**Hand-over after the visit: laser cell with a hanging robot arm**

The customer builds lines for deep-drawn sheet parts. They want 50 cells a year, each a six-axis arm that hangs from a portal over a fixture table and laser-cuts and welds shells. They want to own the arm's drawings and buy its drives from more than one maker. It is a middle-priced product.

**Work**
- Today's shell: 680 x 350 x 128 mm, 7 kg. The turned-in rim has a 9 mm hole and a 9 x 13 mm slot, 610 mm apart and 25 mm from the long edge. Later shells have these 400 to 1,000 mm apart.
- Shells must sit within 0.2 mm, one way round only, 0.8 to 1.1 m above the floor.
- The nozzle repeats its path within 0.2 mm and holds its gap on sheet that is up to 10 mm high or low.

**Arm**
- 10 kg on an ISO 9409-1-50-4-M6 flange; 1.6 m radius to the wrist centre; 150°/s at the three main joints.
- Two shifts, in fume, oil mist and metal dust.
- Any motor must come off with the arm hanging and its grease still in.

**Site**
- Bay 6 m wide, 3.8 m high; 3.4 m clear between the portal's legs, so that a truck can set the work area down there. At most 4 t.
- The floor is up to 10 mm out of level. A pipe duct, 600 mm wide and 150 mm high, crosses it front to back under the work area and stays.
- Buttons and emergency stop 0.7 to 1.1 m above the floor.
- 380 V three-phase, assist gas at 10 bar, water at 3 bar. Control cabinet, 1 kW fibre source, chiller and laser-safe fence come from others.

**Our side**
We have welding, sheet-metal, machining, paint and assembly shops, and the usual foundries, heat treaters, gear cutters, moulders, printers, extruders and catalogue houses.

---

## What the cell has to carry

The hard case is 10 kg at full stretch. I estimate the main link at 27 kg, the elbow with drives at 26, the forearm with wrist motors at 14 and the wrist at 3. With the arm level, the shoulder holds (27×0.385 + 26×0.77 + 14×1.32 + 3×1.61 + 10×1.81)×9.81 ≈ 705 N m, with the load's centre 0.2 m beyond the wrist.

The first joint carries this as a tilting moment: an estimated 890 N m at rest, 2,440 in a 0.2 s shoulder ramp to 180°/s and 2,900 in an emergency stop. These moments size the portal. The laser hardly pushes on the part: 10 bar through a 1.5 mm nozzle gives 1.8 N, against about 67 N of shell weight, so the fixture needs no clamps on the shell.

## Layout

| Choice | Taken | Alternative, and why it loses |
|---|---|---|
| Arm on the girder | Fixed in the middle | A carriage: the longest shell can lie wholly within 1.3 m of the axis, so a slide and moving cables gain nothing |
| Arm | Own castings, bought motors and reducers | A complete bought arm: the customer would own no drawings |
| Portal's skin | Sheet shells screwed to box steelwork | A load-bearing skin: anchors, joints and cables would be shut in |
| Wrist motors | In the wrist | Behind the elbow with nested shafts: these would fill the 28 mm hole that the cables need. Two 1.3 kg motors 0.66 m out cost only 17 N m at the elbow |
| Fixture | Two sliding bridges | A plate for each shell: a new one for every hole spacing |

The shoulder lies 195 mm off the first axis. The link is 770 mm long and the wrist centre is √(195² + 820²) = 843 mm from the elbow, so the radius is 1,808 mm.

## A portal that does not twist

The girder is a 400 x 500 x 10 mm box on columns of 400 x 400 x 16 mm, 4,640 mm apart. Its torsion constant is 4×(390×490)²×10/1,760 = 8.3×10⁸ mm⁴. At 2,440 N m each half twists 1.22×10⁶×2,320/(79,000×8.3×10⁸) = 0.043 mrad, or 0.08 mm at the shell, 1.77 m below the girder's axis. Plates welded onto its ends keep the section square.

The 40 mm mounting plate and the joint plates are welded on with 5 mm of stock and faced after stress relief. Four M16 screws hold the arm. In an emergency stop over the diagonal, one takes 2,900/0.474 = 6.1 kN plus its share of the weight, against a proof load of 91 kN even at class 8.8.

Each column stands on four jack screws and a nominal 25 mm of grout, which takes up the floor's 10 mm: 25 at the lowest spot leaves 15 at the highest, and the nuts end at 71 of the M20 anchors' 80 mm. The platform's frame is 192 mm above the floor, with 900 mm between leg gussets, and so bridges the duct. Its feet have no adjustment, so each comes with slotted steel packs of 1, 2, 2 and 5 mm; the model's floor is level and needs none. Over 10 mm of packs, the 8 mm pad, 5 mm washer and 6.8 mm nut reach 29.8 mm above the floor. The M8 anchors therefore stand 35 mm out of it; with 25, the nut would lack 4.8 mm of thread.

## Six joints

| Joint | Drive | Needs, N m | Rated / peak |
|---|---|---|---|
| J1 | 1.5 kW, 80:20 gears, hollow cycloidal 36.75:1 | 126 kg m² × 3.14 rad/s ÷ 0.33 s ≈ 1,200 | 490 / 1,200 |
| J2 | 3 kW, cycloidal 121:1 | 705 held; about 2,100 in a 0.2 s ramp | 920 / 2,400 |
| J3 | 1.5 kW, cycloidal 105:1 | about 230 held | 400 / 1,000 |
| J4 | 400 W, belt 24:32, strain wave 50:1 | 10×9.81×0.2 = 20 | 30 / 90 |
| J5 | 200 W, belt, strain wave 80:1 | 20 | 34 / 74 |
| J6 | 200 W, belt, mitre gears, strain wave 50:1 | load up to 16/98 = 163 mm off axis | 16 / 34 |

J1 is the slow one: at full reach its ramp to 180°/s is 0.33 s or longer. The motors' own rotors lengthen this ramp and J2's a little. The J1 reducer's bearing is rated for 2,450 N m and 4,900 momentary, so the shoulder ramp uses all of the continuous rating. That leaves nothing for errors in the masses or for the hanging weight, so this ramp must be lengthened before release.

The J1 pinion has its own bearing, circlips and seal. The J2 and J3 motor shafts enter blind bores in sealed reducer inputs. J4 to J6 are belt-driven. So every motor comes off with the grease in, but its brake goes with it and the arm must first be propped. The cell must bring a sling for this, hung from one of the two eyes under the girder; its grip for each joint and the eyes' safe load have to be worked out.

A 50 W ball-screw slide moves the head ±12 mm along the beam, on the signal of the head's height sensor. A sprung collision mount sits behind it.

## Locating the shell

Each bridge carries two 20 mm rods that are set for height. The front rods have 8.9 mm pins for the 9 mm hole and the slot: 0.1 mm of play, and one way round only. The bridges slide on 1,500 mm bars. Their feet are 112 mm wide, so the spacing runs from 112 to 1,388 mm.

## Pieces at fifty a year

Sand patterns pay at this volume; die-casting tools do not. Castings get 1.5 to 4° of draft on most walls and 3 mm of stock on most machined faces.

| Pieces | Material | Process |
|---|---|---|
| Base; turret | Cast iron; ductile iron | Sand cast, milled |
| Main link, elbow, forearm, wrist housing and body | A356-T6 | Sand cast, machined |
| Belt and elbow covers, junction box | A356 | Sand cast, rim faced |
| J1 pinion and wheel | 42CrMo4 | Turned, hobbed; pinion hardened and ground |
| Trunnion, tool flange, J4 drive tube | C45 | Turned |
| Pulleys, back plate, follower plates | 6061-T6 | Turned, or laser-cut and milled |
| J4 shroud | PA12 | Powder printed |
| Gaskets | NBR; card under the back plate | Laser-cut |
| Columns, girder, platform | S235 | Sawn and cut, welded |
| Cladding | DC01, 2 mm | Laser-cut, bent, welded into shells |
| Table; its tracks | 6063-T6; S235 | Sawn, welded; tracks screwed on |

Motors, reducers, bearings, seals, belts, slide, collision mount, laser head and button station are bought. Reducer and motor bolt patterns must be checked against the make chosen.

## Cables that turn with the arm

The arm's harness runs through a 42 mm bore in J1. A loose 1.06 m takes the ±170°: 170/1.06 = 160° a metre, against a cable rating of 180. Power and signal plugs differ in shell or insert, so they cannot be crossed.

Fibre, gas and water hang outside in one conduit. Its first span has 2.35 m free, against an estimated worst wrap of 2.25 m. That is too close to call: the wrap must be worked out over the joints' whole range, and the span lengthened if it falls short.

## Building and servicing

1. Set, bolt, level and grout the portal.
2. Build the arm on the floor, turn it over, lift it onto two dowels and bolt it up.
3. Fit head and cables, then the cladding. Each inner side takes four screws, each shell and hood more once it is split; hatches open onto anchors and joints.
4. Pack the platform's feet level, anchor it and bolt the table to it, so taught paths stay true. Fixture and button post come last.

## Check against the brief

| Target | Verdict |
|---|---|
| 10 kg | Met on drive torque, with the J1 ramp above; J1's bearing lacks margin until the shoulder ramp is lengthened, and its life is then to be tested |
| 1.6 m radius | Met: 1.81 m |
| 150°/s | To be confirmed: J1's motor must run at 25×147 = 3,675 rpm and J2's at 25×121 = 3,025, above their rated 3,000; the make chosen must allow this |
| Path within 0.2 mm | To be tested; girder twist alone takes 0.08 in a ramp, and the give of columns, arm and reducers has still to be added up |
| Gap on ±10 mm | Met in stroke: ±12, with the beam within 33° of square to the sheet; how closely the slide follows at cutting speed is to be tested |
| Shell within 0.2 mm, one way round | Met at nominal hole sizes while the bridges stay locked: 0.1 mm of play at the pins, and about 0.1 mm off at the far edge, or 0.13 with holes 400 mm apart. The holes' tolerances add to this and must be asked of the customer. After a bridge is moved, the path must be taught again |
| Spacing 400 to 1,000 mm | Met |
| Shell height | Met: 910 mm |
| Bay 6 x 3.8 m | Met as it stands: 5.27 m over the grout, 3.32 m high. Missed for taking the cladding off: the column shells slide outward and need about 6.6 m of width, and a hood lifted straight off needs about 4 m of height. Both must be split to come off forward and backward; where, round hatches and cable inlet, has to be worked out, and it adds seams and screws. The button post stands close before the left column and must be unbolted before the lower shell there comes forward |
| 3.4 m between legs | Met: 3.86 m |
| 4 t | Met by estimate: 3.13 t |
| Floor and duct | Met: grout under the portal, up to 10 mm of packs under the platform's feet, and a frame that bridges the duct |
| Buttons | Met: 0.79 to 0.82 m |
| Motor change | Missed as yet: the grease stays in, but the sling that must prop the arm has still to be worked out; then to be tested for each motor |
| Tool flange | Met: four M6 on a 50 mm circle, 31.5 mm bore, 6 mm dowel hole |
| 380 V, gas, water | To be tested with cabinet and head. Welding is still open: it needs gas at a lower pressure, and the customer must say whether a second part has to be held |
| Two shifts in dust | Gear rooms sealed; the follower's ball screw lies open and needs a bellows; life to be tested |
| Own drawings, drives from several makers | Drawings met; bolt patterns to be checked for each make |
| Middle price | Not costed; prices and shop hours for 50 cells a year must be worked out |

Weak spots:
- The fibre bends to 100 mm radius at the wrist; some makers ask for 200 in motion. A broken fibre can start a fire, so it must be one that its maker allows 100 mm in motion; for any other the loops at elbow, forearm and wrist must all be widened, which takes room round the arm and the head. The fibre comes with the source, and its maker has yet to give the radius that it allows in motion; until then this need is missed.
- The controller must hold J5 within 108° when the slide's tail faces the wrist; this zone has to be set and proved.
- A bridge pushed from one end cocks; it must be moved by its middle, where two slots of 130 x 24 mm take the fingers.
- Facing the 5 m girder needs a floor borer; the machining shop must say whether it has one.

The model that follows still lacks the sling, the bellows and the split cladding, and its loops suit only a fibre that may bend to 100 mm in motion; all these hold up its release.

design.py (build123d, millimetres) builds the pieces and their assembly, and ends with product, the parts list, where each made piece names the folder of its shop programs. Its other words: bodies: what moves as one, the first standing still; joins: how the copies of a body hold; joints: a tree, each at 0 in the pose drawn; stops: copies that meet at the end of a range; couples: gears, screws, belts and cables; cables: drawn only; order: each copy with the way it comes from, and how far; show: about six seconds of the product at work; stands: false if it is held, hung or bolted down; mounted: what a wall, door or bench holds; yearly: how many are made in a year; spec: the ratings, loads, sizes and flows of such a product; drives: what moves each axis; tools: tool points with their payload; unit: two parts of one bought reducer or screw. Part 1 of 6:

FILE: design.py
"""Portal cell for 3D laser cutting and welding: a six-axis 10 kg arm that hangs from a clad steel portal, over a fixture table."""

import math
from dataclasses import dataclass, replace
from functools import cache

from build123d import *


# ---------------------------------------------------------------- Arm: axes and pose
# The arm's pieces are drawn as for a standing arm: z away from the mounting face, x forward.
MOUNT_Z = 2520  # mounting face above the floor
J2_X, J2_Z = 195, 455  # shoulder, from the middle of the mounting face
LINK_L = 770  # J2 to J3
J4_Z = 195  # J3 to the forearm's axis
FOREARM_L = 820  # J3 to the wrist centre
FLANGE_X = 110  # wrist centre to the tool flange
POSE = {"J1": -65, "J2": -16.5, "J3": 11.5, "J4": 90, "J5": -54, "J6": 79, "follower": 0}
# Zones in the controller keep the arm off the portal and the table, and hold J5 within 108 while the follower's tail faces the wrist
RANGE = {"J1": (-170, 170), "J2": (-70, 150), "J3": (-150, 78), "J4": (-190, 190), "J5": (-130, 130), "J6": (-190, 190), "follower": (-12, 12)}

DRAFT, STOCK = 1.5, 3  # castings: degrees, and machining stock
LEAD = 0.5  # lead-in chamfer of seats and spigots
FIT = 0.04  # a spigot is so much under its seat
# A bearing has one tight ring and one that slides.
N7, H6 = 0.02, 0.02  # a tight seat is so much under the outer ring, a sliding one so much over
K5, G6 = 0.01, 0.02  # a tight journal is so much over the bore, a sliding one so much under
FACE_RING, FACE_RING_GAP = 70, 2.4  # O-ring 70 x 3 between two faces, squeezed by a fifth
RING_GROOVE = {2: (1.5, 2.7), 3: (2.5, 4)}  # an O-ring's groove in a spigot, by its cord: depth, width
RING_LEAD_ANGLE = 20  # of the bore that such a ring enters; the mouth opens by half a cord a side
SLOT_FIT, SLOT_TRAVEL = 0.02, 1.5  # a dowel's slot is so much wider and longer than the dowel
EDGE_BREAK = 0.3  # chamfer on cut edges that a hand meets, where the piece is too large to tumble
ZERO_D = 4  # holes for the mastering gauge
# End stops of J1 to J3: a padded steel block, let into a pocket, meets a cast lug
STOP_L, STOP_W, STOP_FOOT, STOP_H, STOP_POST, STOP_PAD_T = 90, 25, 18, 38, 18, 3
STOP_SCREW_X, STOP_GRIP, STOP_LUG_W, OVERRUN = 32, 9, 36, 1
STOP_HALF = STOP_POST / 2 + STOP_PAD_T
STOP_POCKET = (STOP_L + 0.4, STOP_W + 14)

# Base
FOOT_W, FOOT_T, FOOT_BOLTS = 400, 25, 335
BASE_H, DECK_Z = 165, 145
PORT_X, PORT_Z = -170, 101  # middle of the connector face
PORT_WINDOW, PORT_WINDOW_DROP = (102, 88, 8), 4  # width, height, corner radius; and its middle, from that face's
# Turret
DRUM_R, DRUM_Z0, DRUM_Z1 = 138, 169, 282
J1_SEAT_Z, TOWER_Z, TOWER_R = 211, 355, 70
J1_MODULE, PINION_TEETH, WHEEL_TEETH = 2, 20, 80
J1_OFFSET = J1_MODULE * (PINION_TEETH + WHEEL_TEETH) / 2
PINION_BEARING_Z, PINION_SEAL_Z, PINION_BOSS_R = 276, 336, 42  # bearing 6006 and seal 30 x 72 x 10
PINION_BEARING_W, PINION_SEAT_L = 13, 20
SHOULDER_R = 117
REDUCER_Y, MOTOR_Y = -52, 4  # faces for the reducer and the motor, at J2 and at J3
# Main link
LINK_IN_Y, LINK_PARTING_Y, LINK_FLOOR_Y, LINK_OUT_Y = -98, -112, -120, -232
HUB_R = (103, 84)
LINK_HALF_W = (76, 70)
LINK_COVER_Z, LINK_COVER_W = (100, 655), 106
STOP_R = (134, 108)  # the stop blocks' distance from J2 and from J3
BOLT_RING_W, BOLT_RING_T = 22, 5
# Elbow
ELBOW_R, ELBOW_Y = 88, 135
ELBOW_BACK_X, J4_SEAT_X, NOSE_X, NOSE_R = -60, 162, 192, 83
GEARCASE_W, GEARCASE_H, GEARCASE_Z = 140, 190, J4_Z + 20
BACK_PLATE_T = 10
PAPER_T, PAPER_SET = 0.5, 0.45  # hard gasket under the back plate, as cut and as clamped
J4_SEAL_D, J4_SEAL_W, SEAL_RING_BORE, SEAL_RING_Z = 150, 8, 124, (-5, 7)  # the seal runs on a hardened ring on the forearm
J4_CENTRES = 67.2  # belt 275-5M
JUNCTION = (5, -64, 205)  # where the harness enters the elbow
# Forearm and wrist; x from the wrist centre
FOREARM_D, FOREARM_FLANGE_D = (94, 84), (130, 112)
WRIST_BACK_X, FORK_X, WRIST_R = -242, -86, 52
FORK_Y, WRIST_Y = 44, 68
J5_CENTRES, J6_CENTRES = 127.5, 190  # belts 375-5M and 500-5M
COVER_H, COVER_WALL, GASKET_T, GASKET_SET = 41, 4.5, 1, 0.85
BODY_R, BODY_Y, J6_SEAT_X = 44, 42, 58
BELT_PITCH, BELT_W, PULLEY_TEETH, J4_PULLEY_TEETH = 5, 9, 24, 32  # HTD 5M
MITRE_MODULE, MITRE_TEETH, MITRE_SEAT = 1.5, 20, 29

# ---------------------------------------------------------------- Portal
CORE_X, CORE_W, CORE_WALL = 2320, 400, 16
GIRDER_H, GIRDER_WALL, MOUNT_T = 500, 10, 40
GIRDER_Z = MOUNT_Z + MOUNT_T
PLATE_T, JOINT_L, JOINT_W, FACING_STOCK = 25, 460, 560, 5
GROUT_T = 25  # the plinth under each column
FOOT_Z = GROUT_T + PLATE_T  # top of the foot plate
COLUMN_OUT_X, COLUMN_IN_X, COLUMN_LEAN = 2630, 1935, 85
COLUMN_Y, COLUMN_H, SEAM_Z, EAVES_Z = 425, 3320, 1950, 3200
FACE_TOE, FACE_TIP, HEEL_Z = (1970, GROUT_T), (2230, 3080), 250  # corners of the orange face: x, z
CLAD_T, FORMER_T = 2, 4
FORMER_Z, FORMER_W = ((640, 1250, 1860), (2040, 2400, 2940)), 45  # ribs of the lower and the upper shell
INNER_SCREW_Z = ((480, 1560), (2150, 3000))  # the cladding's screws, by tier
OUTER_SCREW_Z, ROOF_SCREW_X = ((700, 1800), (2100, 3000)), (400, 1840)
FASCIA_Y, FASCIA_TOP, FASCIA_LOW = 250, 3260, (2472, 2570)
CHEVRON_X, CHEVRON_Z = (990, 1110), (2870, 2820)
BEAM_FORMER_X = (340, 1130, 1900)
HATCH_L, HATCH_W, HATCH_LAP, HATCH_Z = 760, 400, 26, (400, 2660)

# ---------------------------------------------------------------- Work area
PLATFORM_AT, PLATFORM_L, PLATFORM_W, PLATFORM_H, DECK_T = (130, -770), 2600, 1500, 260, 8
TUBE, TUBE_WALL, PAD_T = 60, 3, 8
TABLE_AT, TABLE_L, TABLE_W, TABLE_BAYS = (475, -790), 1500, 1000, 3
TABLE_Z0, TABLE_Z1, TABLE_RAIL_H = 335, 680, 80
PROFILE_WALL, PROFILE_GROOVE, PROFILE_CORNER, STRIP_SCREW_Y = 8, (8, 5), 2, 17
BRIDGE_X, SUPPORT_Y, WORK_Z = (30, 640), 150, 910
POST_AT, POST_H, BOX = (-2303, -570), 683, (200, 150, 95)

# ---------------------------------------------------------------- Standard sizes
PITCH = {2: 0.4, 3: 0.5, 4: 0.7, 5: 0.8, 6: 1, 8: 1.25, 10: 1.5, 12: 1.75, 16: 2, 20: 2.5}
CLEARANCE = {2: 2.4, 3: 3.4, 4: 4.5, 5: 5.5, 6: 6.6, 8: 9, 10: 11, 12: 13.5, 16: 18, 20: 22}
CAP_HEAD = {2: (3.8, 1.5), 3: (5.5, 2.5), 4: (7, 3), 5: (8.5, 4), 6: (10, 5), 8: (13, 6), 10: (16, 8), 12: (18, 10), 16: (24, 14)}  # ISO 4762: head, key
BUTTON_HEAD = {4: (7.6, 2.2, 2.5), 5: (9.5, 2.75, 3), 6: (10.5, 3.3, 4)}  # ISO 7380: head, height, key
HEXAGON = {8: (13, 5.3, 6.8), 12: (18, 7.5, 10.8), 16: (24, 10, 14.8), 20: (30, 12.5, 18)}  # ISO 4017 and 4032: flats, head, nut
SUNK_HEAD = {5: 11.2}  # ISO 10642
DOWEL_L = {3: 8, 4: 12, 5: 16, 8: 16}  # ISO 2338
ANCHOR = {8: (120, 35), 20: (260, 80)}  # bonded anchors: length, and the height above the floor, which alone is drawn; M8 leaves room for 10 of packs
SMALL_KEY, SMALL_KEY_L = (3, 1.2), 10  # DIN 6885 A 3 x 3 x 10: width, height over the shaft
CIRCLIP = {55: (58, 2.15, 2, 5), 30: (28.6, 1.6, 1.5, 3.5), 25: (23.9, 1.3, 1.2, 3)}  # DIN 472 and DIN 471: the groove's diameter and width, the clip's thickness and breadth


@dataclass(frozen=True)
class Servo:
    """A bought AC servo motor. z = 0 is its flange's face, and the shaft points to +z."""

    name: str
    square: float
    flange: float
    pilot: tuple  # diameter, height
    bolts: tuple  # circle, thread
    shaft: tuple  # diameter, length, shoulder's diameter, shoulder's height
    key: tuple  # DIN 6885: width, height over the shaft
    end_thread: int
    lengths: tuple  # stator, brake, encoder
    grams: tuple  # stator, rotor, brake, encoder
    sockets: tuple = ()  # threads of the power and the encoder socket; without them it takes flat plugs


@dataclass(frozen=True)
class Reducer:
    """A bought reducer with its output bearing. z = 0 is the back of its flange, and the output looks to +z."""

    name: str
    ratio: float
    flange: tuple  # diameter, thickness
    spigot: tuple  # diameter, length behind the flange, height of the nose
    bolts: tuple  # circle, count, thread
    output: tuple  # diameter, height, neck's diameter
    output_bolts: tuple  # circle, count, thread, depth
    drive: tuple  # the input's diameter, and its length behind the flange
    hollow: float
    grams: tuple  # case, output, input
    dowel: int  # on the output's bolt circle, at +x
    cord: int = 0  # of the O-ring on its spigot


# Motors and reducers have the main sizes of their classes; bolt patterns and shaft ends are to be checked against the make that is bought
SERVO_3000 = Servo("AC servo motor 3 kW 400 V 9.55 Nm, 130 flange, with thermal protector, 24 V brake and absolute encoder", 130, 12, (110, 6), (145, 8), (22, 55, 28, 8), (8, 3), 0, (125, 40, 28), (5600, 2300, 1500, 400), (23, 17))
SERVO_1500 = Servo("AC servo motor 1.5 kW 400 V 4.77 Nm, 100 flange, with thermal protector, 24 V brake and absolute encoder", 100, 12, (95, 3), (115, 8), (19, 55, 25, 8), (6, 2.5), 0, (112, 36, 28), (3200, 1300, 900, 300), (23, 17))
SERVO_400 = Servo("AC servo motor 400 W 200 V 1.27 Nm, 60 flange, with thermal protector, 24 V brake and absolute encoder", 60, 7, (50, 3), (70, 4), (14, 30, 17, 10), (5, 2), 5, (94, 28, 22), (950, 400, 300, 100))
SERVO_200 = Servo("AC servo motor 200 W 200 V 0.64 Nm, 60 flange, with thermal protector, 24 V brake and absolute encoder", 60, 7, (50, 3), (70, 4), (14, 30, 17, 10), (5, 2), 5, (66, 28, 22), (620, 280, 300, 100))
SERVO_50 = Servo("AC servo motor 50 W 200 V 0.16 Nm, 40 flange, with thermal protector, 24 V brake and absolute encoder", 40, 5, (30, 2.5), (46, 3), (8, 20, 10, 4), (3, 1.2), 0, (36, 18, 18), (230, 90, 140, 50), (12, 8))
# With 10 kg at full reach, weight tilts J1 by 890 Nm, a J2 ramp of 0.2 s brings that to 2440, and an emergency stop to 2900.
J1_GEAR = Reducer("hollow cycloidal reducer, size 100C, 36.75:1, 980 Nm, tilting moment 2450 Nm and 4900 momentary", 36.75, (250, 22), (210, 26, 38), (233, 14, 10), (184, 50, 184), (150, 9, 12, 19), (76, 42), 52, (8400, 9700, 1400), 8, 3)
J2_GEAR = Reducer("cycloidal reducer, size 100N, 121:1, 1000 Nm", 121, (208, 22), (172, 24, 38), (190, 16, 8), (150, 50, 150), (115, 15, 10, 20), (40, 46), 0, (5200, 7300, 500), 8, 3)
J3_GEAR = Reducer("cycloidal reducer, size 42N, 105:1, 412 Nm", 105, (160, 22), (130, 24, 38), (145, 16, 6), (112, 50, 112), (86, 9, 10, 16), (34, 46), 0, (2700, 3300, 300), 8, 3)
J4_GEAR = Reducer("hollow strain wave reducer, size 32, 50:1, with crossed roller bearing", 50, (142, 10), (116, 22, 10), (130, 12, 5), (118, 24, 96), (108, 8, 5, 13), (60, 34), 28, (1250, 2150, 750), 5)
J5_GEAR = Reducer("strain wave reducer, size 20, 80:1, 34 Nm, with input shaft and crossed roller bearing", 80, (90, 8), (70, 1, 30), (80, 8, 4), (58, 36, 58), (36, 8, 4, 10), (17, 2), 0, (450, 750, 50), 3)
J6_GEAR = Reducer("strain wave reducer, size 17, 50:1, 16 Nm, with input shaft and crossed roller bearing", 50, (82, 8), (62, 16, 24), (72, 8, 3), (52, 32, 52), (22, 6, 4, 10), (14, 29), 0, (370, 560, 50), 3, 2)


# ---------------------------------------------------------------- Features
WAY = {"+X": Vector(1, 0, 0), "-X": Vector(-1, 0, 0), "+Y": Vector(0, 1, 0), "-Y": Vector(0, -1, 0), "+Z": Vector(0, 0, 1), "-Z": Vector(0, 0, -1)}
LOW = (Align.CENTER, Align.CENTER, Align.MIN)


def facing(way, at=(0, 0, 0)):
    """The plane through a point that looks along one of the six ways. Its x is X, or Y on a face that looks along X."""
    return Plane(at, x_dir=(0, 1, 0) if "X" in way else (1, 0, 0), z_dir=WAY[way])


def polar(r, degrees):
    return r * math.cos(math.radians(degrees)), r * math.sin(math.radians(degrees))


def circle_of(d, count, start=None):
    """A bolt circle; it straddles the x axis unless a start angle is given."""
    return [polar(d / 2, (180 / count if start is None else start) + 360 * k / count) for k in range(count)]


def corners_of(w, h):
    return [(w / 2, h / 2), (-w / 2, h / 2), (-w / 2, -h / 2), (w / 2, -h / 2)]


def outline(points, plane=Plane.XY):
    """A sketch through points (x, y), or (x, y, radius) where the corner is rounded."""
    flat = [p[:2] for p in points]
    clockwise = sum(a[0] * b[1] - a[1] * b[0] for a, b in zip(flat, flat[1:] + flat[:1])) < 0
    with BuildSketch(plane) as sketch:
        Polygon(*(flat[::-1] if clockwise else flat), align=None)
        for x, y, radius in (p for p in points if len(p) == 3):
            fillet(sketch.vertices().sort_by_distance((x, y, 0))[0], radius)
    return sketch.sketch


def disc(d, plane=Plane.XY):
    with BuildSketch(plane) as sketch:
        Circle(d / 2)
    return sketch.sketch


def oblong(w, h, r, plane=Plane.XY):
    with BuildSketch(plane) as sketch:
        RectangleRounded(w, h, r)
    return sketch.sketch


def turned(profile, plane=Plane.XY):
    """The solid of a profile (radius, height) about a plane's normal."""
    profile = [p for p, before in zip(profile, profile[-1:] + profile) if p[:2] != before[:2]]
    return Solid.revolve(outline(profile, Plane.XZ).face(), 360, Axis.Z).moved(plane.location)


def drafted(sketch, ahead, behind=0, draft=DRAFT):
    """A sketch on a parting plane, drawn out to one or both sides with draft."""
    with BuildPart() as solid:
        extrude(sketch, ahead, taper=draft)
        if behind:
            extrude(-sketch.face(), behind, taper=draft)
    return solid.part


@dataclass
class Seat:
    """A bore with a flat floor and a lead-in, from its mouth inward. cored: the hole that is there before. angle: the lead-in's, to the axis."""

    way: str
    at: tuple
    d: float
    depth: float
    cored: float = 0
    lead: float = LEAD
    angle: float = 45

    def cutters(self):
        r, ramp = self.d / 2, self.lead / math.tan(math.radians(self.angle))
        return [turned([(0, 0), (0, -self.depth), (r, -self.depth), (r, -ramp), (r + self.lead, 0)], facing(self.way, self.at))]


@dataclass
class ClipGroove:
    """The groove for a circlip in a bore, from its inner flank outward."""

    way: str
    at: tuple
    bore: int

    def cutters(self):
        d, width, *_ = CIRCLIP[self.bore]
        return [Solid.make_cylinder(d / 2, width, facing(self.way, self.at))]


@dataclass
class Spot:
    """A round machined face: all that stands over it, up to a height, is taken off."""

    way: str
    at: tuple
    d: float
    height: float
    cored: float = 0

    def cutters(self):
        return [Solid.make_cylinder(self.d / 2, self.height, facing(self.way, self.at))]


@dataclass
class Flat:
    """An oblong machined face, pocket or window, from its floor outward. Without a corner radius it is open all round."""

    way: str
    at: tuple
    w: float
    h: float
    height: float
    r: float = 0

    def cutters(self):
        return [Solid.extrude(oblong(self.w, self.h, self.r or 1, facing(self.way, self.at)).face(), WAY[self.way] * self.height)]


@dataclass
class Holes:
    """A pattern of holes in a face: "drill", "ream", "tap" (blind), "tap through", "counterbore" or "sink" (a blind drilling).
    countersink: the mouth of a drilled hole. run_out: how much deeper than the reamer the drill goes."""

    way: str
    at: tuple
    points: list
    d: float
    depth: float
    kind: str = "drill"
    countersink: float = 0
    run_out: float = 1

    def mouths(self):
        return [facing(self.way, self.at).from_local_coords(p) for p in self.points]

    def drilled(self):
        """The drill's diameter, and the depth to which it cuts in full."""
        if self.kind.startswith("tap"):
            return round(self.d - PITCH[self.d] + 0.01, 1), self.depth + 2 * PITCH[self.d] * (self.kind == "tap")
        return (self.d - 0.2, self.depth + self.run_out) if self.kind == "ream" else (self.d, self.depth)

    def cutters(self):
        d, depth = self.drilled()
        point = d / 2 * math.tan(math.radians({"tap": 20, "ream": 20, "sink": 31}.get(self.kind, 0)))
        mouth = (self.countersink or self.d) / 2
        hole = turned([(0, 0), (0, -depth - point), (d / 2, -depth), (d / 2, -self.depth), (self.d / 2, -self.depth), (self.d / 2, 0)] if point else [(0, 0), (0, -depth), (self.d / 2, -depth), (self.d / 2, self.d / 2 - mouth), (mouth, 0)])
        return [hole.moved(facing(self.way, p).location) for p in self.mouths()]

    def threads(self):
        return [{"male": False, "d": self.d, "pitch": PITCH[self.d], "from": list(p), "to": list(p - WAY[self.way] * self.depth)} for p in self.mouths()]


@dataclass
class Slot:
    """A dowel's slot, from its mouth inward. It points at the spigot or the other dowel that centres the piece,
    so it clocks the piece and takes up the scatter of their distance"""

    way: str
    at: tuple
    toward: tuple
    d: float
    depth: float

    def along(self):
        return (Vector(self.toward) - Vector(self.at)).normalized()

    def cutters(self):
        with BuildSketch(Plane(self.at, x_dir=self.along(), z_dir=WAY[self.way])) as mouth:
            SlotCenterToCenter(SLOT_TRAVEL, self.d + SLOT_FIT)
        return [Solid.extrude(mouth.sketch.face(), WAY[self.way] * -self.depth)]


def machine(features):
    """Cuts a table of features out of the part that is being built."""
    for feature in features.values():
        add(feature.cutters(), mode=Mode.SUBTRACT)


def ring_seat(way, at, d, depth, cord, cored=0):
    """A seat that a spigot enters with its O-ring on."""
    return Seat(way, at, d, depth, cored, cord / 2, RING_LEAD_ANGLE)


def case_holes(gear, way, at, depth):
    """Tapped holes for a reducer's flange."""
    return Holes(way, at, circle_of(*gear.bolts[:2]), gear.bolts[2], depth, "tap")


def output_holes(gear, way, at, depth):
    """Clearance holes over a reducer's output."""
    return Holes(way, at, circle_of(*gear.output_bolts[:2]), CLEARANCE[gear.output_bolts[2]], depth)


def dowel_holes(way, at, points, d, through=0):
    """Reamed holes for half a dowel each, or through a plate of the thickness given"""
    return Holes(way, at, points, d, (through or DOWEL_L[d] / 2) + 0.5, "ream")


def hole_and_slot(name, pair, blind=False):
    """What slips over a pair of dowels: a reamed hole for the first, a slot for the second. blind: in a plate, the slot ends just under its dowel."""
    hole, slot = pair.mouths()
    depth = DOWEL_L[pair.d] / 2 + 0.5 if blind else pair.depth
    return {f"{name} dowel": replace(pair, points=pair.points[:1]), f"{name} dowel slot": Slot(pair.way, slot, hole, pair.d, depth)}


def radial_slot(hole):
    """What slips over the one dowel beside a spigot."""
    return Slot(hole.way, hole.mouths()[0], hole.at, hole.d, hole.depth)


def output_dowel(gear, way, at, through=0):
    """The hole that clocks a link to its reducer."""
    return dowel_holes(way, at, [(gear.output_bolts[0] / 2, 0)], gear.dowel, through)


def zero_hole(way, at, depth=7):
    """Each joint has one on either side; at zero the two lie parallel and take the pins of the mastering gauge."""
    return Holes(way, at, [(0, 0)], ZERO_D, depth, "ream", run_out=0)


def motor_holes(servo, way, at, depth, kind="tap"):
    return Holes(way, at, circle_of(servo.bolts[0], 4), servo.bolts[1], depth, kind)


def drive_seats(gear, servo, x, z, seal_d, thread_depth):
    """J2 and J3 alike: a wall with the reducer on one side, and the motor and a lip seal on the other."""
    well = gear.spigot[1] + 4
    return {
        "reducer face": Spot("-Y", (x, REDUCER_Y, z), gear.flange[0] + 3, STOCK + 1, gear.spigot[0] - 12),
        "reducer seat": ring_seat("-Y", (x, REDUCER_Y, z), gear.spigot[0], well, gear.cord),
        "reducer bolts": case_holes(gear, "-Y", (x, REDUCER_Y, z), thread_depth),
        "motor face": Spot("+Y", (x, MOTOR_Y, z), servo.bolts[0] + 24, STOCK + 1),
        "motor pilot": Seat("+Y", (x, MOTOR_Y, z), servo.pilot[0], servo.pilot[1] + 1),
        "seal seat": Seat("+Y", (x, MOTOR_Y - servo.pilot[1] - 1, z), seal_d, 18 - servo.pilot[1]),
        "input way": Seat("+Y", (x, MOTOR_Y - 19, z), gear.drive[0] + 6, 10, lead=0),
        "motor bolts": motor_holes(servo, "+Y", (x, MOTOR_Y, z), 16),
    }


# ---------------------------------------------------------------- Base
J1_STOP_R = 156
J1_LUG_Z, BRACKET_FLOOR_Z = 176, 210  # underside of the turret's stop lug, and the floor of the pocket over it
J1_STOP_AT = (-J1_STOP_R, 0, 155)
BASE_DOWELS = Holes("-Z", (0, 0, 0), [(130, 170), (-130, -170)], 12, 15, "ream")
BASE_CUTS = {
    "fixture holes": Holes("-Z", (0, 0, -STOCK), corners_of(364, 220), 6.6, FOOT_T + STOCK),
    "fixture heads": Holes("-Z", (0, 0, -STOCK), corners_of(364, 220), 14, 10, "sink"),
    "underside": Flat("-Z", (0, 0, 0), FOOT_W + 10, FOOT_W + 10, STOCK + 1),
    "bolt face": Spot("-Z", (0, 0, DECK_Z), J1_GEAR.output_bolts[0] + 26, STOCK),
    "earth screw": Holes("-Z", (0, 0, DECK_Z), [(-50, 0)], 6, 11, "tap"),
    "J1 vent": Holes("-Z", (0, 0, DECK_Z), [(31, 0)], 6, 14, "tap through"),  # at the top of the grease room as the arm hangs
    "foot bolts": Holes("-Z", (0, 0, 0), corners_of(FOOT_BOLTS, FOOT_BOLTS), 18, FOOT_T),
    **hole_and_slot("foot", BASE_DOWELS),
    "top": Spot("+Z", (0, 0, BASE_H), 260, STOCK + 1),
    "carrier seat": Seat("+Z", (0, 0, BASE_H), J1_GEAR.output[0], 4),
    "carrier bolts": output_holes(J1_GEAR, "+Z", (0, 0, BASE_H - 4), BASE_H - 4 - DECK_Z),
    "carrier dowel slot": radial_slot(output_dowel(J1_GEAR, "+Z", (0, 0, BASE_H - 4))),
    "O-ring seat": Seat("+Z", (0, 0, BASE_H - 4), FACE_RING + 7, FACE_RING_GAP),
    "tube seat": Seat("+Z", (0, 0, BASE_H - 4 - FACE_RING_GAP), 48, 13 - FACE_RING_GAP),
    "cable way": Seat("+Z", (0, 0, BASE_H - 17), 42, 4, lead=0),
    **{f"washer face {k}": Spot("+Z", (x, y, FOOT_T - 2), 38, STOCK) for k, (x, y) in enumerate(corners_of(FOOT_BOLTS, FOOT_BOLTS), 1)},
    "stop pocket": Flat("+Z", J1_STOP_AT, *STOP_POCKET[::-1], 10, 7),
    "stop screws": Holes("+Z", J1_STOP_AT, [(0, STOP_SCREW_X), (0, -STOP_SCREW_X)], 8, 15, "tap through"),
    "connector face": Flat("+Z", (PORT_X - 11.5, 0, PORT_Z - 55), 23, 170, 119, 11),
    "plate screws": Holes("-X", (PORT_X, 0, PORT_Z), corners_of(116, 84), 5, 10, "tap"),
    "J1 zero": zero_hole("+Y", (0, 127, 150), 9),
}


@cache
def base_skin():
    """A cone on a square foot, with the connector box at its back."""
    with BuildPart() as base:
        add(drafted(oblong(FOOT_W, FOOT_W, 32, Plane.XY.offset(-STOCK)), FOOT_T + STOCK))
        fillet(base.edges().group_by(Axis.Z)[-1], 4)
        add(turned([(0, 20), (176, 20), (176, FOOT_T - 1), (158, FOOT_T + 1, 8), (121, BASE_H + STOCK, 18), (0, BASE_H + STOCK)]))
        with BuildPart():
            box = add(drafted(oblong(120, 144, 8, Plane((PORT_X + 54, 0, 20))), 144))
            fillet(box.edges().group_by(Axis.Z)[-1], 4)
    return base.part


@cache
def base_cores():
    """The hollow under the deck and the connector window, with their prints."""
    with BuildPart() as room:
        add(turned([(0, -40), (148, -40), (153, -STOCK), (116, DECK_Z - 2, 12), (0, DECK_Z - 2)]))
        add(drafted(oblong(100, 108, 14, Plane((PORT_X + 58, 0, -STOCK))), DECK_Z + 0.5, 30))
        extrude(oblong(*PORT_WINDOW, facing("-X", (PORT_X + 20, 0, PORT_Z - PORT_WINDOW_DROP))), 40)
        with BuildPart():
            add(drafted(oblong(62, 116, 6, Plane((PORT_X - 30, 0, -STOCK))), DECK_Z + 6, 20))
            add(base_skin(), mode=Mode.SUBTRACT)
    return [room.part]


def make_base():
    with BuildPart() as base:
        add(base_skin())
        add(base_cores(), mode=Mode.SUBTRACT)
        machine(BASE_CUTS)
    return base.part


# ---------------------------------------------------------------- Turret
BRACKET_SCREWS = [(12, -50), (-24, -48)]
TURRET_FIXTURE = [(170, 224), (208, 224), (152, 308), (222, 280)]
TURRET_CUTS = {
    "fixture holes": Holes("+Y", (0, 52, 0), [(x, -z) for x, z in TURRET_FIXTURE], 6.6, 18),
    "fixture holes across": Holes("-Y", (0, -52, 0), TURRET_FIXTURE, 6.6, 18),
    "J1 grease port": Holes("+Z", (0, 0, DRUM_Z1 + 7), [polar(82, angle) for angle in (172, 232, 300)], 8, 14, "tap through"),
    "J1 drain": Holes("-X", (-TOWER_R, 30, TOWER_Z - 30), [(0, 0)], 8, 16, "tap through"),  # at the bottom of the grease room
    "J1 zero": zero_hole("+Y", (0, DRUM_R, DRUM_Z0 + 11), 5),
    "J2 zero": zero_hole("+X", (J2_X + SHOULDER_R + 1, -40, J2_Z)),
    "skirt": Spot("-Z", (0, 0, DRUM_Z0), 2 * DRUM_R + 6, 8, 2 * DRUM_R - 24),
    "J1 reducer face": Spot("-Z", (0, 0, J1_SEAT_Z), J1_GEAR.flange[0] + 4, STOCK + 1, J1_GEAR.spigot[0] - 12),
    "J1 reducer seat": ring_seat("-Z", (0, 0, J1_SEAT_Z), J1_GEAR.spigot[0], 30, J1_GEAR.cord, J1_GEAR.spigot[0] - 10),
    "J1 reducer bolts": case_holes(J1_GEAR, "-Z", (0, 0, J1_SEAT_Z), 16),
    "J1 motor face": Flat("+Z", (0, J1_OFFSET + 2, TOWER_Z), 112, 124, 8, 11),
    "bracket face": Flat("+Z", (-11, -10, TOWER_Z), 94, 140, 8, 11),
    "J1 motor pilot": Seat("+Z", (0, J1_OFFSET, TOWER_Z), SERVO_1500.pilot[0], 4),
    "pinion seal seat": Seat("+Z", (0, J1_OFFSET, TOWER_Z - 4), 72, TOWER_Z - 4 - PINION_SEAL_Z),
    "pinion well": Seat("+Z", (0, J1_OFFSET, PINION_SEAL_Z), 70, PINION_SEAL_Z - PINION_BEARING_Z - PINION_SEAT_L, lead=0),
    "pinion bearing seat": Seat("+Z", (0, J1_OFFSET, PINION_BEARING_Z + PINION_SEAT_L), 55 + H6, PINION_SEAT_L),
    "circlip groove": ClipGroove("+Z", (0, J1_OFFSET, PINION_BEARING_Z + PINION_BEARING_W), 55),
    "pinion way": Seat("+Z", (0, J1_OFFSET, PINION_BEARING_Z), 49, 5, lead=0),
    "tube seal seat": Seat("+Z", (0, 0, TOWER_Z), 62, 8),
    "tube way": Seat("+Z", (0, 0, TOWER_Z - 8), 52, 16, lead=0),
    "J1 motor bolts": motor_holes(SERVO_1500, "+Z", (0, J1_OFFSET, TOWER_Z), 16),
    "bracket screws": Holes("+Z", (0, 0, TOWER_Z), BRACKET_SCREWS, 6, 12, "tap"),
    **drive_seats(J2_GEAR, SERVO_3000, J2_X, J2_Z, 55, 16),
    "J2 grease port": Holes("+Y", (J2_X, MOTOR_Y, J2_Z), [(75, 0), (-75, 0)], 10, 28, "tap through"),
}


def stop_lug(centre, r, angle, way, inner):
    """A cast lug just past the place of a stop block, which is an angle from +z toward +x. way: 1 if it lies at the larger angle."""
    along = Plane((centre[0], 0, centre[1]), x_dir=WAY["+Z"].rotate(Axis.Y, angle + way * OVERRUN), z_dir=(0, -1, 0))
    face, back = (-way * (STOP_HALF - 2 + w) for w in (0, STOP_LUG_W))
    roots = [(math.sqrt(inner**2 - y**2), y, 5) for y in (back, face)]
    with BuildPart() as lug:
        add(drafted(outline([*roots, (r + 10, face, 5), (r + 5, back, 8)], along), 88, 8))
    return lug.part


def j1_stop_lug():
    """A wedge under the bracket, whose flanks meet the base's stop block squarely."""
    gap = math.radians(180 - RANGE["J1"][1] - OVERRUN)
    flank = [(x, x * math.tan(gap) - STOP_HALF / math.cos(gap)) for x in (DRUM_R - 10, J1_STOP_R + 30)]
    with BuildPart() as lug:
        add(drafted(outline([(DRUM_R - 6, J1_LUG_Z), (J1_STOP_R + 14, J1_LUG_Z, 4), (J1_STOP_R + 24, 200), (DRUM_R - 6, 200)], Plane.XZ), 20, 20))
        extrude(outline(flank + [(x, -y) for x, y in flank[::-1]]), DRUM_Z1, mode=Mode.INTERSECT)
    return lug.part


@cache
def turret_skin():
    """The drum over the J1 reducer, the tower for the J1 motor, and the bracket with the shoulder barrel."""
    with BuildPart() as turret:
        add(turned([(0, DRUM_Z0 - 16), (DRUM_R, DRUM_Z0 - STOCK), (DRUM_R, DRUM_Z1 - 22), (DRUM_R + 5, DRUM_Z1 - 17, 4), (DRUM_R + 5, DRUM_Z1, 7), (0, DRUM_Z1 + 14)]))
        with BuildPart():
            add(drafted(outline([(-TOWER_R, 230, 12), (TOWER_R, 230, 12), (TOWER_R, TOWER_Z - 8, 10), (54, TOWER_Z - 4), (50, TOWER_Z + 7), (-50, TOWER_Z + 7), (-54, TOWER_Z - 4), (-TOWER_R, TOWER_Z - 8, 10)], Plane.XZ), 80, 160, 1.2))
            extrude(outline([(-TOWER_R - 1, -TOWER_R, TOWER_R), (TOWER_R + 1, -TOWER_R, TOWER_R), (TOWER_R + 1, 156, 24), (-TOWER_R - 1, 156, 24)]), 400, mode=Mode.INTERSECT)
        with BuildPart() as bracket:
            with BuildSketch(Plane.XZ, mode=Mode.PRIVATE) as side:
                add(outline([(50, 196), (228, 196, 16), (J2_X + 110, J2_Z - 34), (J2_X - 112, J2_Z), (J2_X - 112, 335, 10), (50, 335)]))
                with Locations((J2_X, J2_Z)):
                    Circle(SHOULDER_R)
            add(drafted(side.sketch, 50, 50))
            fillet(bracket.edges().group_by(Axis.Y)[0] + bracket.edges().group_by(Axis.Y)[-1], 6)
        add(turned([(0, REDUCER_Y - STOCK), (SHOULDER_R, REDUCER_Y - STOCK, 5), (SHOULDER_R + 2, 0), (SHOULDER_R, 56, 10), (0, 56)], facing("+Y", (J2_X, 0, J2_Z))))
        # The strut beside the bracket ends in the forward J2 stop.
        add(drafted(outline([(62, 196), (96, 190), (243, 318), (216, 327)], Plane.XZ), 72))
        for angle, way in zip(RANGE["J2"], (-1, 1)):
            add(stop_lug((J2_X, J2_Z), STOP_R[0], angle, way, SHOULDER_R - 6))
        add(j1_stop_lug())
        for z in (206, 240):
            add(drafted(oblong(28, 20, 7, facing("-Y", (-92, -84, z))), 36))  # two blank pads
        add(turned([(0, MOTOR_Y + STOCK), (97, MOTOR_Y + STOCK, 8), (100, 60), (0, 60)], facing("+Y", (J2_X, 0, J2_Z))), mode=Mode.SUBTRACT)
        add(turned([(0, 27), (81, 27, 4), (83, 60), (0, 60)], facing("-Y", (J2_X, 0, J2_Z))), mode=Mode.SUBTRACT)
    return turret.part


@cache
def turret_cores():
    """The gear room, and the pocket in the bracket's front; each with its print."""
    with BuildPart() as room:
        skirt, seat, wall = DRUM_R - 9, J1_GEAR.spigot[0] / 2 - STOCK, DRUM_R - 11
        add(turned([(0, 110), (skirt, 122), (skirt, J1_SEAT_Z - STOCK), (seat, J1_SEAT_Z - STOCK), (seat, 238), (wall, 240, 6), (wall, 273, 6), (0, 285)]))
        extrude(outline([(-58, 244, 8), (58, 244, 8), (58, TOWER_Z - 23, 8), (-58, TOWER_Z - 23, 8)], Plane.XZ), -144)
        extrude(disc(114, Plane.XY.offset(260)), TOWER_Z - 23 - 260)
        r, z = PINION_BOSS_R, PINION_BEARING_Z - 4
        extrude(outline([(-r, J1_OFFSET - r, r - 1), (r, J1_OFFSET - r, r - 1), (r, 150), (-r, 150)], Plane.XY.offset(z)), TOWER_Z - z, mode=Mode.SUBTRACT)  # boss for the pinion's bearing
        add(turned([(0, z), (21, z), (21, z + PINION_SEAT_L + 8), (31, z + PINION_SEAT_L + 8), (31, PINION_SEAL_Z), (0, PINION_SEAL_Z)], Plane((0, J1_OFFSET, 0))))
    with BuildPart() as pocket:
        add(drafted(outline([(138, BRACKET_FLOOR_Z, 10), (310, BRACKET_FLOOR_Z, 5), (330, 340, 5), (262, 340), (215, 322), (138, 322, 10)], Plane.XZ), 37, 37))
        fillet(pocket.edges().group_by(Axis.Y)[0] + pocket.edges().group_by(Axis.Y)[-1], 3.5)
    return [room.part, pocket.part]


def make_turret():
    with BuildPart() as turret:
        add(turret_skin())
        add(turret_cores(), mode=Mode.SUBTRACT)
        machine(TURRET_CUTS)
    return turret.part


# ---------------------------------------------------------------- Main link
LINK_MID_Z, LINK_COVER_L = sum(LINK_COVER_Z) / 2, LINK_COVER_Z[1] - LINK_COVER_Z[0]
LINK_BAY = (LINK_COVER_L - 36) / 3  # from one pair of cover screws to the next
LINK_COVER_SCREWS = corners_of(86, 3 * LINK_BAY) + corners_of(86, LINK_BAY)
LINK_WINDOW = (68, 110, 30)  # width, length and corner of the window in each bay; the bridges between them close the box against J1's twist
LINK_STOP_Y, LINK_STOP_Z = LINK_IN_Y - 10, (STOP_R[0], LINK_L - STOP_R[1])
LINK_FACE_R, LINK_FIXTURE = (86, 66), corners_of(36, 380)  # joint faces, and the pads by which the link is screwed to its machining fixture
LINK_HAUNCH_AT, LINK_HAUNCH = (LINK_OUT_Y + 10, LINK_COVER_Z[1] - 5), 45  # keeps the outer wall's thickness where it sweeps down to the J3 hub
LINK_CUTS = {
    "fixture holes": Holes("+Y", (0, LINK_IN_Y + STOCK, LINK_MID_Z), LINK_FIXTURE, 8, 15, "tap through"),
    "J2 zero": zero_hole("+X", (HUB_R[0], LINK_PARTING_Y + 4, 0)),
    "J3 zero": zero_hole("-X", (-HUB_R[1], LINK_PARTING_Y + 4, LINK_L)),
    "J2 face": Spot("+Y", (0, LINK_IN_Y, 0), 2 * LINK_FACE_R[0] + 6, STOCK + 1),
    "J3 face": Spot("+Y", (0, LINK_IN_Y, LINK_L), 2 * LINK_FACE_R[1] + 6, STOCK + 1),
    "J2 seat": Seat("+Y", (0, LINK_IN_Y, 0), J2_GEAR.output[0], 4),
    "J3 seat": Seat("+Y", (0, LINK_IN_Y, LINK_L), J3_GEAR.output[0], 4),
    "J2 dowel slot": radial_slot(output_dowel(J2_GEAR, "+Y", (0, LINK_IN_Y - 4, 0))),
    "J3 dowel slot": radial_slot(output_dowel(J3_GEAR, "+Y", (0, LINK_IN_Y - 4, LINK_L))),
    **{f"J{k} stop pocket": Flat("+Y", (0, LINK_STOP_Y, z), *STOP_POCKET, 10, 7) for k, z in enumerate(LINK_STOP_Z, 2)},
    "stop screws": Holes("+Y", (0, LINK_STOP_Y, 0), [(way * STOP_SCREW_X, -z) for z in LINK_STOP_Z for way in (1, -1)], 8, 16, "tap through"),
    "gate face": Flat("+Y", (0, LINK_PARTING_Y - 24, -HUB_R[0] - 9), 80, 24, 40, 11),
    "cover face": Flat("-Y", (0, LINK_OUT_Y, LINK_MID_Z), 150, LINK_COVER_L + 40, STOCK + 1),
    "J2 bolt face": Spot("-Y", (0, LINK_FLOOR_Y, 0), J2_GEAR.output_bolts[0] + BOLT_RING_W + 3, STOCK),
    "J3 bolt face": Spot("-Y", (0, LINK_FLOOR_Y, LINK_L), J3_GEAR.output_bolts[0] + BOLT_RING_W + 3, STOCK),
    "J2 bolts": output_holes(J2_GEAR, "-Y", (0, LINK_FLOOR_Y, 0), 18),
    "J3 bolts": output_holes(J3_GEAR, "-Y", (0, LINK_FLOOR_Y, LINK_L), 18),
    "cover screws": Holes("-Y", (0, LINK_OUT_Y, LINK_MID_Z), LINK_COVER_SCREWS, 5, 11, "tap through"),
}


@cache
def link_skin():
    """Two hubs on a waisted box; its outer side sweeps down to each hub."""
    with BuildSketch(facing("-Y", (0, LINK_PARTING_Y, 0))) as plan:
        add(outline([(-LINK_HALF_W[0], 0), (LINK_HALF_W[0], 0), (LINK_HALF_W[1], LINK_L), (-LINK_HALF_W[1], LINK_L)]))
        Circle(HUB_R[0])
        with Locations((0, LINK_L)):
            Circle(HUB_R[1])
        fillet(plan.vertices().filter_by(lambda v: 10 < v.Y < LINK_L - 10), 160)
    top = LINK_OUT_Y - STOCK
    with BuildPart() as link:
        add(drafted(plan.sketch, 130, 13, 4))
        with BuildSketch(Plane.YZ):
            with BuildLine():
                ThreePointArc((-152, -110), (-176, 0), (top, LINK_COVER_Z[0] - 3))
                Line((top, LINK_COVER_Z[0] - 3), (top, LINK_COVER_Z[1] + 3))
                ThreePointArc((top, LINK_COVER_Z[1] + 3), (-160, LINK_L - 10), (-146, LINK_L + 90))
                Polyline((-146, LINK_L + 90), (0, LINK_L + 90), (0, -110), (-152, -110))
            make_face()
        extrude(amount=120, both=True, mode=Mode.INTERSECT)
        fillet(link.edges().group_by(Axis.Y)[-1], 9)
        for z, r in zip((0, LINK_L), LINK_FACE_R):
            add(drafted(disc(2 * r, facing("+Y", (0, LINK_IN_Y - 2, z))), STOCK + 2, draft=15))
        for x, z in LINK_FIXTURE:
            add(drafted(disc(24, facing("+Y", (x, LINK_IN_Y - 2, LINK_MID_Z + z))), STOCK + 2, draft=15))
    return link.part


@cache
def link_cores():
    """The cable way from hub to hub, with prints through both hubs and the three windows."""
    with BuildPart() as room:
        add(drafted(outline([(11 - LINK_HALF_W[0], 99, 15), (LINK_HALF_W[0] - 11, 99, 15), (LINK_HALF_W[1] - 10, LINK_L - 80, 15), (10 - LINK_HALF_W[1], LINK_L - 80, 15)], facing("-Y", (0, LINK_IN_Y - 12, 0))), 112, draft=4))
        fillet(room.edges().group_by(Axis.Y)[0] + room.edges().group_by(Axis.Y)[-1], 5)
        y, z = LINK_HAUNCH_AT
        extrude(outline([(y, z), (y + LINK_HAUNCH, z + LINK_HAUNCH), (y, z + LINK_HAUNCH)], Plane.YZ), LINK_HALF_W[1], both=True, mode=Mode.SUBTRACT)
        for z in (LINK_STOP_Z[0] - 14, LINK_STOP_Z[1] + 14):
            add(drafted(oblong(170, 84, 8, facing("-Y", (0, LINK_STOP_Y, z))), 15, draft=20), mode=Mode.SUBTRACT)  # thick floors under the stop blocks
        extrude(oblong(76, 84, 14, Plane((0, -178, 0))), LINK_L)
        for bay in (-1, 0, 1):
            add(drafted(oblong(*LINK_WINDOW, facing("-Y", (0, -215, LINK_MID_Z + bay * LINK_BAY))), 55))
        for z, r in zip((0, LINK_L), HUB_R):
            add(turned([(0, 2), (r - 15, 2, 8), (r - 21.5, 122), (0, 122)], facing("-Y", (0, LINK_FLOOR_Y, z))))
    return [room.part]


def make_main_link():
    with BuildPart() as link:
        add(link_skin())
        add(link_cores(), mode=Mode.SUBTRACT)
        machine(LINK_CUTS)
    return link.part


# ---------------------------------------------------------------- Elbow housing
BACK_SCREWS = corners_of(112, 162)
BACK_PLATE_SCREWS, BACK_DOWELS = [(60, 0), (-60, 0)], [(60, -40), (-60, 40)]
J3_LEADS, J3_WAY_D = (-14, 67, 170), 32  # the motor's plugs pass this hole
JUNCTION_SCREWS = corners_of(69, 69)
HOLDER_AT, HOLDER_SCREWS = (-18, 66, 245), [(23, 0), (-23, 0)]
BACK_FACE = (ELBOW_BACK_X + PAPER_SET, 0, GEARCASE_Z)
# The neck is screwed to the mill's fixture through holes that are plugged afterwards
NECK_BOSS_D, NECK_BOSS_H = 20, 13  # level bosses, on which the drill starts square on the sloping motor side
ELBOW_FIXTURE = {
    "fixture holes, link side": Holes("-Y", (0, -55, 102), [(14, 0), (68, 0)], 8, 16, "tap through"),
    "fixture holes, motor side": Holes("+Y", (0, 109, 102), [(14, 0), (68, 0)], 8, 25, "tap through"),
    "fixture holes, front": Holes("+X", (94, 0, 100), [(-26, 0), (70, 0)], 8, 18, "tap through"),
    "fixture holes, back": Holes("-X", (-56, 0, 100), [(-26, 0), (70, 0)], 8, 16, "tap through"),
}
ELBOW_CUTS = {
    **ELBOW_FIXTURE,
    **drive_seats(J3_GEAR, SERVO_1500, 0, 0, 47, 16),
    "J3 grease port": Holes("+Y", (0, MOTOR_Y, 0), [(58, 0), (-58, 0)], 8, 28, "tap through"),
    "holder face": Flat("+Y", HOLDER_AT, 44, 76, 10, 11),
    "holder screws": Holes("+Y", HOLDER_AT, [(y, x) for x, y in HOLDER_SCREWS], 5, 14, "tap through"),
    "grommet face": Spot("+Y", J3_LEADS, J3_WAY_D + 10, 14),
    "J3 cable way": Seat("+Y", J3_LEADS, J3_WAY_D, 18),
    "junction face": Flat("-Y", JUNCTION, 96, 96, 16, 11),
    "cable way": Seat("-Y", JUNCTION, 44, 16),
    "junction screws": Holes("-Y", JUNCTION, JUNCTION_SCREWS, 5, 12, "tap through"),
    "back face": Flat("-X", BACK_FACE, GEARCASE_W + 20, GEARCASE_H + 16, STOCK + 4, 11),
    "back screws": Holes("-X", BACK_FACE, BACK_SCREWS + BACK_PLATE_SCREWS, 5, 13, "tap"),
    "back dowels": dowel_holes("-X", BACK_FACE, BACK_DOWELS, 5),
    "nose face": Spot("+X", (NOSE_X, 0, J4_Z), 2 * NOSE_R + 8, 12, 104),
    "J4 seal seat": Seat("+X", (NOSE_X, 0, J4_Z), J4_SEAL_D, J4_SEAL_W, 104),
    "J4 flange room": Seat("+X", (NOSE_X - J4_SEAL_W, 0, J4_Z), J4_GEAR.flange[0] + 2, NOSE_X - J4_SEAL_W - J4_SEAT_X, 104, lead=0),
    "J4 reducer seat": Seat("+X", (J4_SEAT_X, 0, J4_Z), J4_GEAR.spigot[0], 24, 104),
    "J4 reducer bolts": case_holes(J4_GEAR, "+X", (J4_SEAT_X, 0, J4_Z), 12),
    "J3 zero": zero_hole("-X", (-ELBOW_R, -40, 0)),
    "J4 zero": zero_hole("+Y", (J4_SEAT_X - 4, NOSE_R, J4_Z), 5),
}
# Sections of the J4 gear case: x, width, lowest z, highest z, corner radius
GEARCASE_ROWS = [(-70, 140, 119, 311, 28), (-20, 140, 119, 311, 28), (30, 142, 119, 310, 32), (75, 150, 117, 302, 48), (115, 158, 115, 287, 68), (155, 160, 114, 276, 78)]
GEARROOM_ROWS = [(-44, 106, 128, 302, 22), (-5, 106, 128, 302, 22), (35, 106, 128, 301, 24), (72, 122, 126, 293, 38), (106, 138, 125, 281, 56), (140, 142, 124, 268, 68)]


def gearcase_section(x, w, z0, z1, r):
    """A rounded section whose top and bottom fall away from the parting."""
    fall = w / 2 * math.tan(math.radians(2))
    return outline([(0, z0), (w / 2, z0 + fall, r), (w / 2, z1 - fall, r), (0, z1), (-w / 2, z1 - fall, r), (-w / 2, z0 + fall, r)], Plane.YZ.offset(x))

@cache
def elbow_skin():
    """The J3 barrel, a ribbed neck, and the J4 gear case that runs from a box into a round nose."""
    with BuildPart() as elbow:
        loft([gearcase_section(*row) for row in GEARCASE_ROWS])
        extrude(outline([(ELBOW_BACK_X - 5, 0), (ELBOW_BACK_X - 2, 100), (-100, 100), (-100, -100), (ELBOW_BACK_X - 2, -100)]), 400, mode=Mode.SUBTRACT)
        add(turned([(0, 140), (76, 140), (NOSE_R, 152, 6), (NOSE_R, NOSE_X + STOCK), (0, NOSE_X + 12)], facing("+X", (0, 0, J4_Z))))
        add(turned([(0, REDUCER_Y - STOCK), (ELBOW_R - 1.5, REDUCER_Y - STOCK, 4), (ELBOW_R, 0), (ELBOW_R - 3.5, ELBOW_Y, 7), (0, ELBOW_Y)], facing("+Y")))
        with BuildPart() as neck:
            add(drafted(outline([(-52, 10, 10), (76, 10, 10), (104, 180, 10), (-52, 180, 10)], Plane.XZ), 60, 140))
            extrude(outline([(-50, 0), (126, 0), (126, 60, 60), (56, 185), (-50, 185)], Plane.YZ), 150, both=True, mode=Mode.INTERSECT)
            fillet(neck.edges().filter_by(lambda e: abs(e.center().Y) > 45 and e.bounding_box().size.Z > 12), 9)
        add(drafted(outline([(60, 5), (84, 5), (165, 122), (60, 122)], Plane.XZ), 9, 9, 8))  # rib under the nose
        for mouth in ELBOW_FIXTURE["fixture holes, motor side"].mouths():
            add(drafted(disc(NECK_BOSS_D, facing("+Y", mouth).offset(-NECK_BOSS_H)), NECK_BOSS_H, draft=5))
        for angle, way in zip(RANGE["J3"], (1, -1)):
            add(stop_lug((0, 0), STOP_R[1], 180 - angle, way, ELBOW_R - 4))
        add(turned([(0, MOTOR_Y - 1), (42, MOTOR_Y - 1), (44, MOTOR_Y + STOCK), (74, MOTOR_Y + STOCK, 4), (77.5, ELBOW_Y + 5), (0, ELBOW_Y + 5)], facing("+Y")), mode=Mode.SUBTRACT)
        add(turned([(0, 27), (60, 27, 4), (62, 60), (0, 60)], facing("-Y")), mode=Mode.SUBTRACT)
    return elbow.part


@cache
def elbow_cores():
    """The room for the J4 drive and the hollow of the neck, with prints through the nose and the back."""
    with BuildPart() as room:
        loft([gearcase_section(*row) for row in GEARROOM_ROWS])
        with BuildPart():
            extrude(gearcase_section(-110, 102, 133, 297, 26), 70)
            extrude(outline([(-105, 0), (-102, 70), (0, 70), (0, -70), (-102, -70)]), 400, mode=Mode.INTERSECT)
        add(turned([(0, 130), (55, 130), (55, J4_SEAT_X + STOCK), (69, J4_SEAT_X + STOCK), (69, NOSE_X + 40), (0, NOSE_X + 48)], facing("+X", (0, 0, J4_Z))))
        with BuildPart():
            extrude(outline([(-40, 60), (112, 60), (62, 150), (-53, 150), (-53, 131, 6), (-40, 120, 10)], Plane.YZ.offset(-41)), 118)
            extrude(disc(2 * ELBOW_R, Plane.XZ), 150, both=True, mode=Mode.SUBTRACT)
    return [room.part]


def make_elbow_housing():
    with BuildPart() as elbow:
        add(elbow_skin())
        add(elbow_cores(), mode=Mode.SUBTRACT)
        machine(ELBOW_CUTS)
    return elbow.part


# ---------------------------------------------------------------- Forearm; z from the J4 reducer's output
TUBE_L = FOREARM_L + WRIST_BACK_X - J4_SEAT_X - J4_GEAR.output[1]
FOREARM_FLANGE_T, FOREARM_SPIGOT = (17, 10), (80, 5)
GUARD_FLANGE_T, WRIST_CIRCLE = 3, 99  # the guard tube's flange lies between the reducer and the forearm
WRIST_DOWEL = [(WRIST_CIRCLE / 2, 0)]
FOREARM_CUTS = {
    "J4 bolts": output_holes(J4_GEAR, "-Z", (0, 0, GUARD_FLANGE_T), FOREARM_FLANGE_T[0] - GUARD_FLANGE_T),
    "J4 dowel slot": radial_slot(output_dowel(J4_GEAR, "-Z", (0, 0, GUARD_FLANGE_T))),
    "wrist bolts": Holes("+Z", (0, 0, TUBE_L), circle_of(WRIST_CIRCLE, 8), CLEARANCE[5], FOREARM_FLANGE_T[1]),
    "wrist dowel slot": radial_slot(dowel_holes("+Z", (0, 0, TUBE_L), WRIST_DOWEL, 4, FOREARM_FLANGE_T[1])),
    "J4 zero": zero_hole("+X", (FOREARM_FLANGE_D[0] / 2, 0, 12), 5),
}


@cache
def forearm_skin():
    """A tapered tube with a flange at each end."""
    (r0, r1), (f0, f1) = (d / 2 for d in FOREARM_D), (d / 2 + 2 for d in FOREARM_FLANGE_D)
    z0, z1 = FOREARM_FLANGE_T[0], TUBE_L - FOREARM_FLANGE_T[1]
    with BuildPart() as forearm:
        add(turned([(0, -10), (f0, -5), (f0, z0 + 1), (r0 + 1, z0 + 3), (r0 + 1, z0 + 8), (r0, z0 + 12), (r1, z1 - 12), (r1 + 1, z1 - 8), (r1 + 1, z1 - 3), (f1, z1 - 1), (f1, TUBE_L + 5), (0, TUBE_L + 10)]))
    return forearm.part


@cache
def forearm_cores():
    with BuildPart() as room:
        add(turned([(0, -54), (40, -50), (40, 30), (34, TUBE_L - 20), (34, TUBE_L + 50), (0, TUBE_L + 54)]))
    return [room.part]


def make_forearm():
    (r0, r1), (f0, f1) = (d / 2 + 1.5 for d in FOREARM_D), (d / 2 for d in FOREARM_FLANGE_D)
    z0, z1, recess, spigot, end = FOREARM_FLANGE_T[0], TUBE_L - FOREARM_FLANGE_T[1], J4_GEAR.output[0] / 2, (FOREARM_SPIGOT[0] - FIT) / 2, TUBE_L + FOREARM_SPIGOT[1]
    seat = SEAL_RING_BORE / 2
    with BuildPart() as forearm:
        add(forearm_skin())
        add(forearm_cores(), mode=Mode.SUBTRACT)
        add(turned([(0, GUARD_FLANGE_T), (recess, GUARD_FLANGE_T), (recess, LEAD - 3), (recess + LEAD, -3), (seat - LEAD, -3), (seat, LEAD - 3), (seat, SEAL_RING_Z[1]), (f0, SEAL_RING_Z[1]), (f0, z0), (r0, z0), (r0, z0 + 20), (r1, z1 - 20), (r1, z1), (f1, z1), (f1, TUBE_L), (spigot, TUBE_L), (spigot, end - LEAD), (spigot - LEAD, end), (0, end)]), mode=Mode.INTERSECT)
        machine(FOREARM_CUTS)
    return forearm.part


# ---------------------------------------------------------------- Wrist housing and wrist body
COVER_SCREWS = [(-48, 41), (-231, 30), (-231, -30), (-48, -41)]
MOTOR_PLATE_SCREWS = corners_of(40, 76)
WRIST_MID_X, WRIST_L = (WRIST_BACK_X + WRIST_R) / 2, WRIST_R - WRIST_BACK_X
WRIST_HOLDER = (-85, -56, -WRIST_R - 1)
J5_BEARING_DEPTH, J5_FLOAT = 18, 1  # the reducer alone locates J5 along its axis; the outer ring of the 6813 floats in its seat
WRIST_CUTS = {
    "J5 side": Flat("+Y", (WRIST_MID_X, WRIST_Y, 0), WRIST_L + 20, 116, 5),
    "J5 motor window": Flat("+Y", (-J5_CENTRES, 48, 0), 66, 63, 20, 7),
    "J5 reducer seat": Seat("+Y", (0, WRIST_Y, 0), J5_GEAR.spigot[0], 26),
    "J5 reducer bolts": case_holes(J5_GEAR, "+Y", (0, WRIST_Y, 0), 10),
    "J5 plate screws": Holes("+Y", (-J5_CENTRES, WRIST_Y, 0), MOTOR_PLATE_SCREWS, 4, 9, "tap"),
    "J5 cover screws": Holes("+Y", (0, WRIST_Y, 0), COVER_SCREWS, 4, 11, "tap"),
    "J6 side": Flat("-Y", (WRIST_MID_X, -WRIST_Y, 0), WRIST_L + 20, 116, 5),
    "J6 motor window": Flat("-Y", (-J6_CENTRES, -48, 0), 66, 63, 20, 7),
    "bearing seat": Seat("-Y", (0, -WRIST_Y, 0), 85 + H6, J5_BEARING_DEPTH + J5_FLOAT),
    "trunnion way": Seat("-Y", (0, J5_BEARING_DEPTH + J5_FLOAT - WRIST_Y, 0), 80, 7, lead=0),
    "J6 plate screws": Holes("-Y", (-J6_CENTRES, -WRIST_Y, 0), MOTOR_PLATE_SCREWS, 4, 9, "tap"),
    "J6 cover screws": Holes("-Y", (0, -WRIST_Y, 0), COVER_SCREWS, 4, 11, "tap"),
    "back face": Flat("-X", (WRIST_BACK_X, 0, 0), 150, 124, 9),
    "forearm seat": Seat("-X", (WRIST_BACK_X, 0, 0), FOREARM_SPIGOT[0], FOREARM_SPIGOT[1] + 1, 60),
    "forearm bolts": Holes("-X", (WRIST_BACK_X, 0, 0), FOREARM_CUTS["wrist bolts"].points, 5, 12, "tap"),
    "forearm dowel": dowel_holes("-X", (WRIST_BACK_X, 0, 0), WRIST_DOWEL, 4),
    "J5 zero": zero_hole("+Z", (0, FORK_Y + 9, WRIST_R + 1)),
    "holder screws": Holes("-Z", WRIST_HOLDER, HOLDER_SCREWS, 5, 9, "tap"),
}


def wrist_side(inset=0, back=WRIST_BACK_X):
    """The outline that the wrist housing, its gaskets and its belt covers share."""
    r = WRIST_R - inset
    return [(back + inset, -r, 22 - inset), (r, -r, r - 0.5), (r, r, r - 0.5), (back + inset, r, 22 - inset)]


@cache
def wrist_skin():
    """A fork with round cheeks, scooped between them over the motors, and a round boss toward the forearm."""
    back, side = WRIST_BACK_X - 4, WRIST_Y + 4
    with BuildPart() as wrist:
        extrude(outline(wrist_side(-1, back - 2), Plane.XZ), side + 5, both=True)
        for way in (1, -1):
            loft([oblong(w, 60, r, Plane.YZ.offset(x).shift_origin((x, 0, way * (z + 30)))) for x, w, z, r in ((-226, 70, 55, 20), (-190, 96, 46, 26), (-140, 104, 44, 28), (-70, 108, 44, 28))], mode=Mode.SUBTRACT)
        add(turned([(0, back - 2), (57, back - 2), (57, back + 16, 10), (44, back + 50), (0, back + 50)], facing("+X")))
        add(drafted(outline([(back, -side, 3), (70, -side), (70, -FORK_Y), (FORK_X, -FORK_Y, 8), (FORK_X, FORK_Y, 8), (70, FORK_Y), (70, side), (back, side, 3)]), 60, 60), mode=Mode.INTERSECT)
    return wrist.part
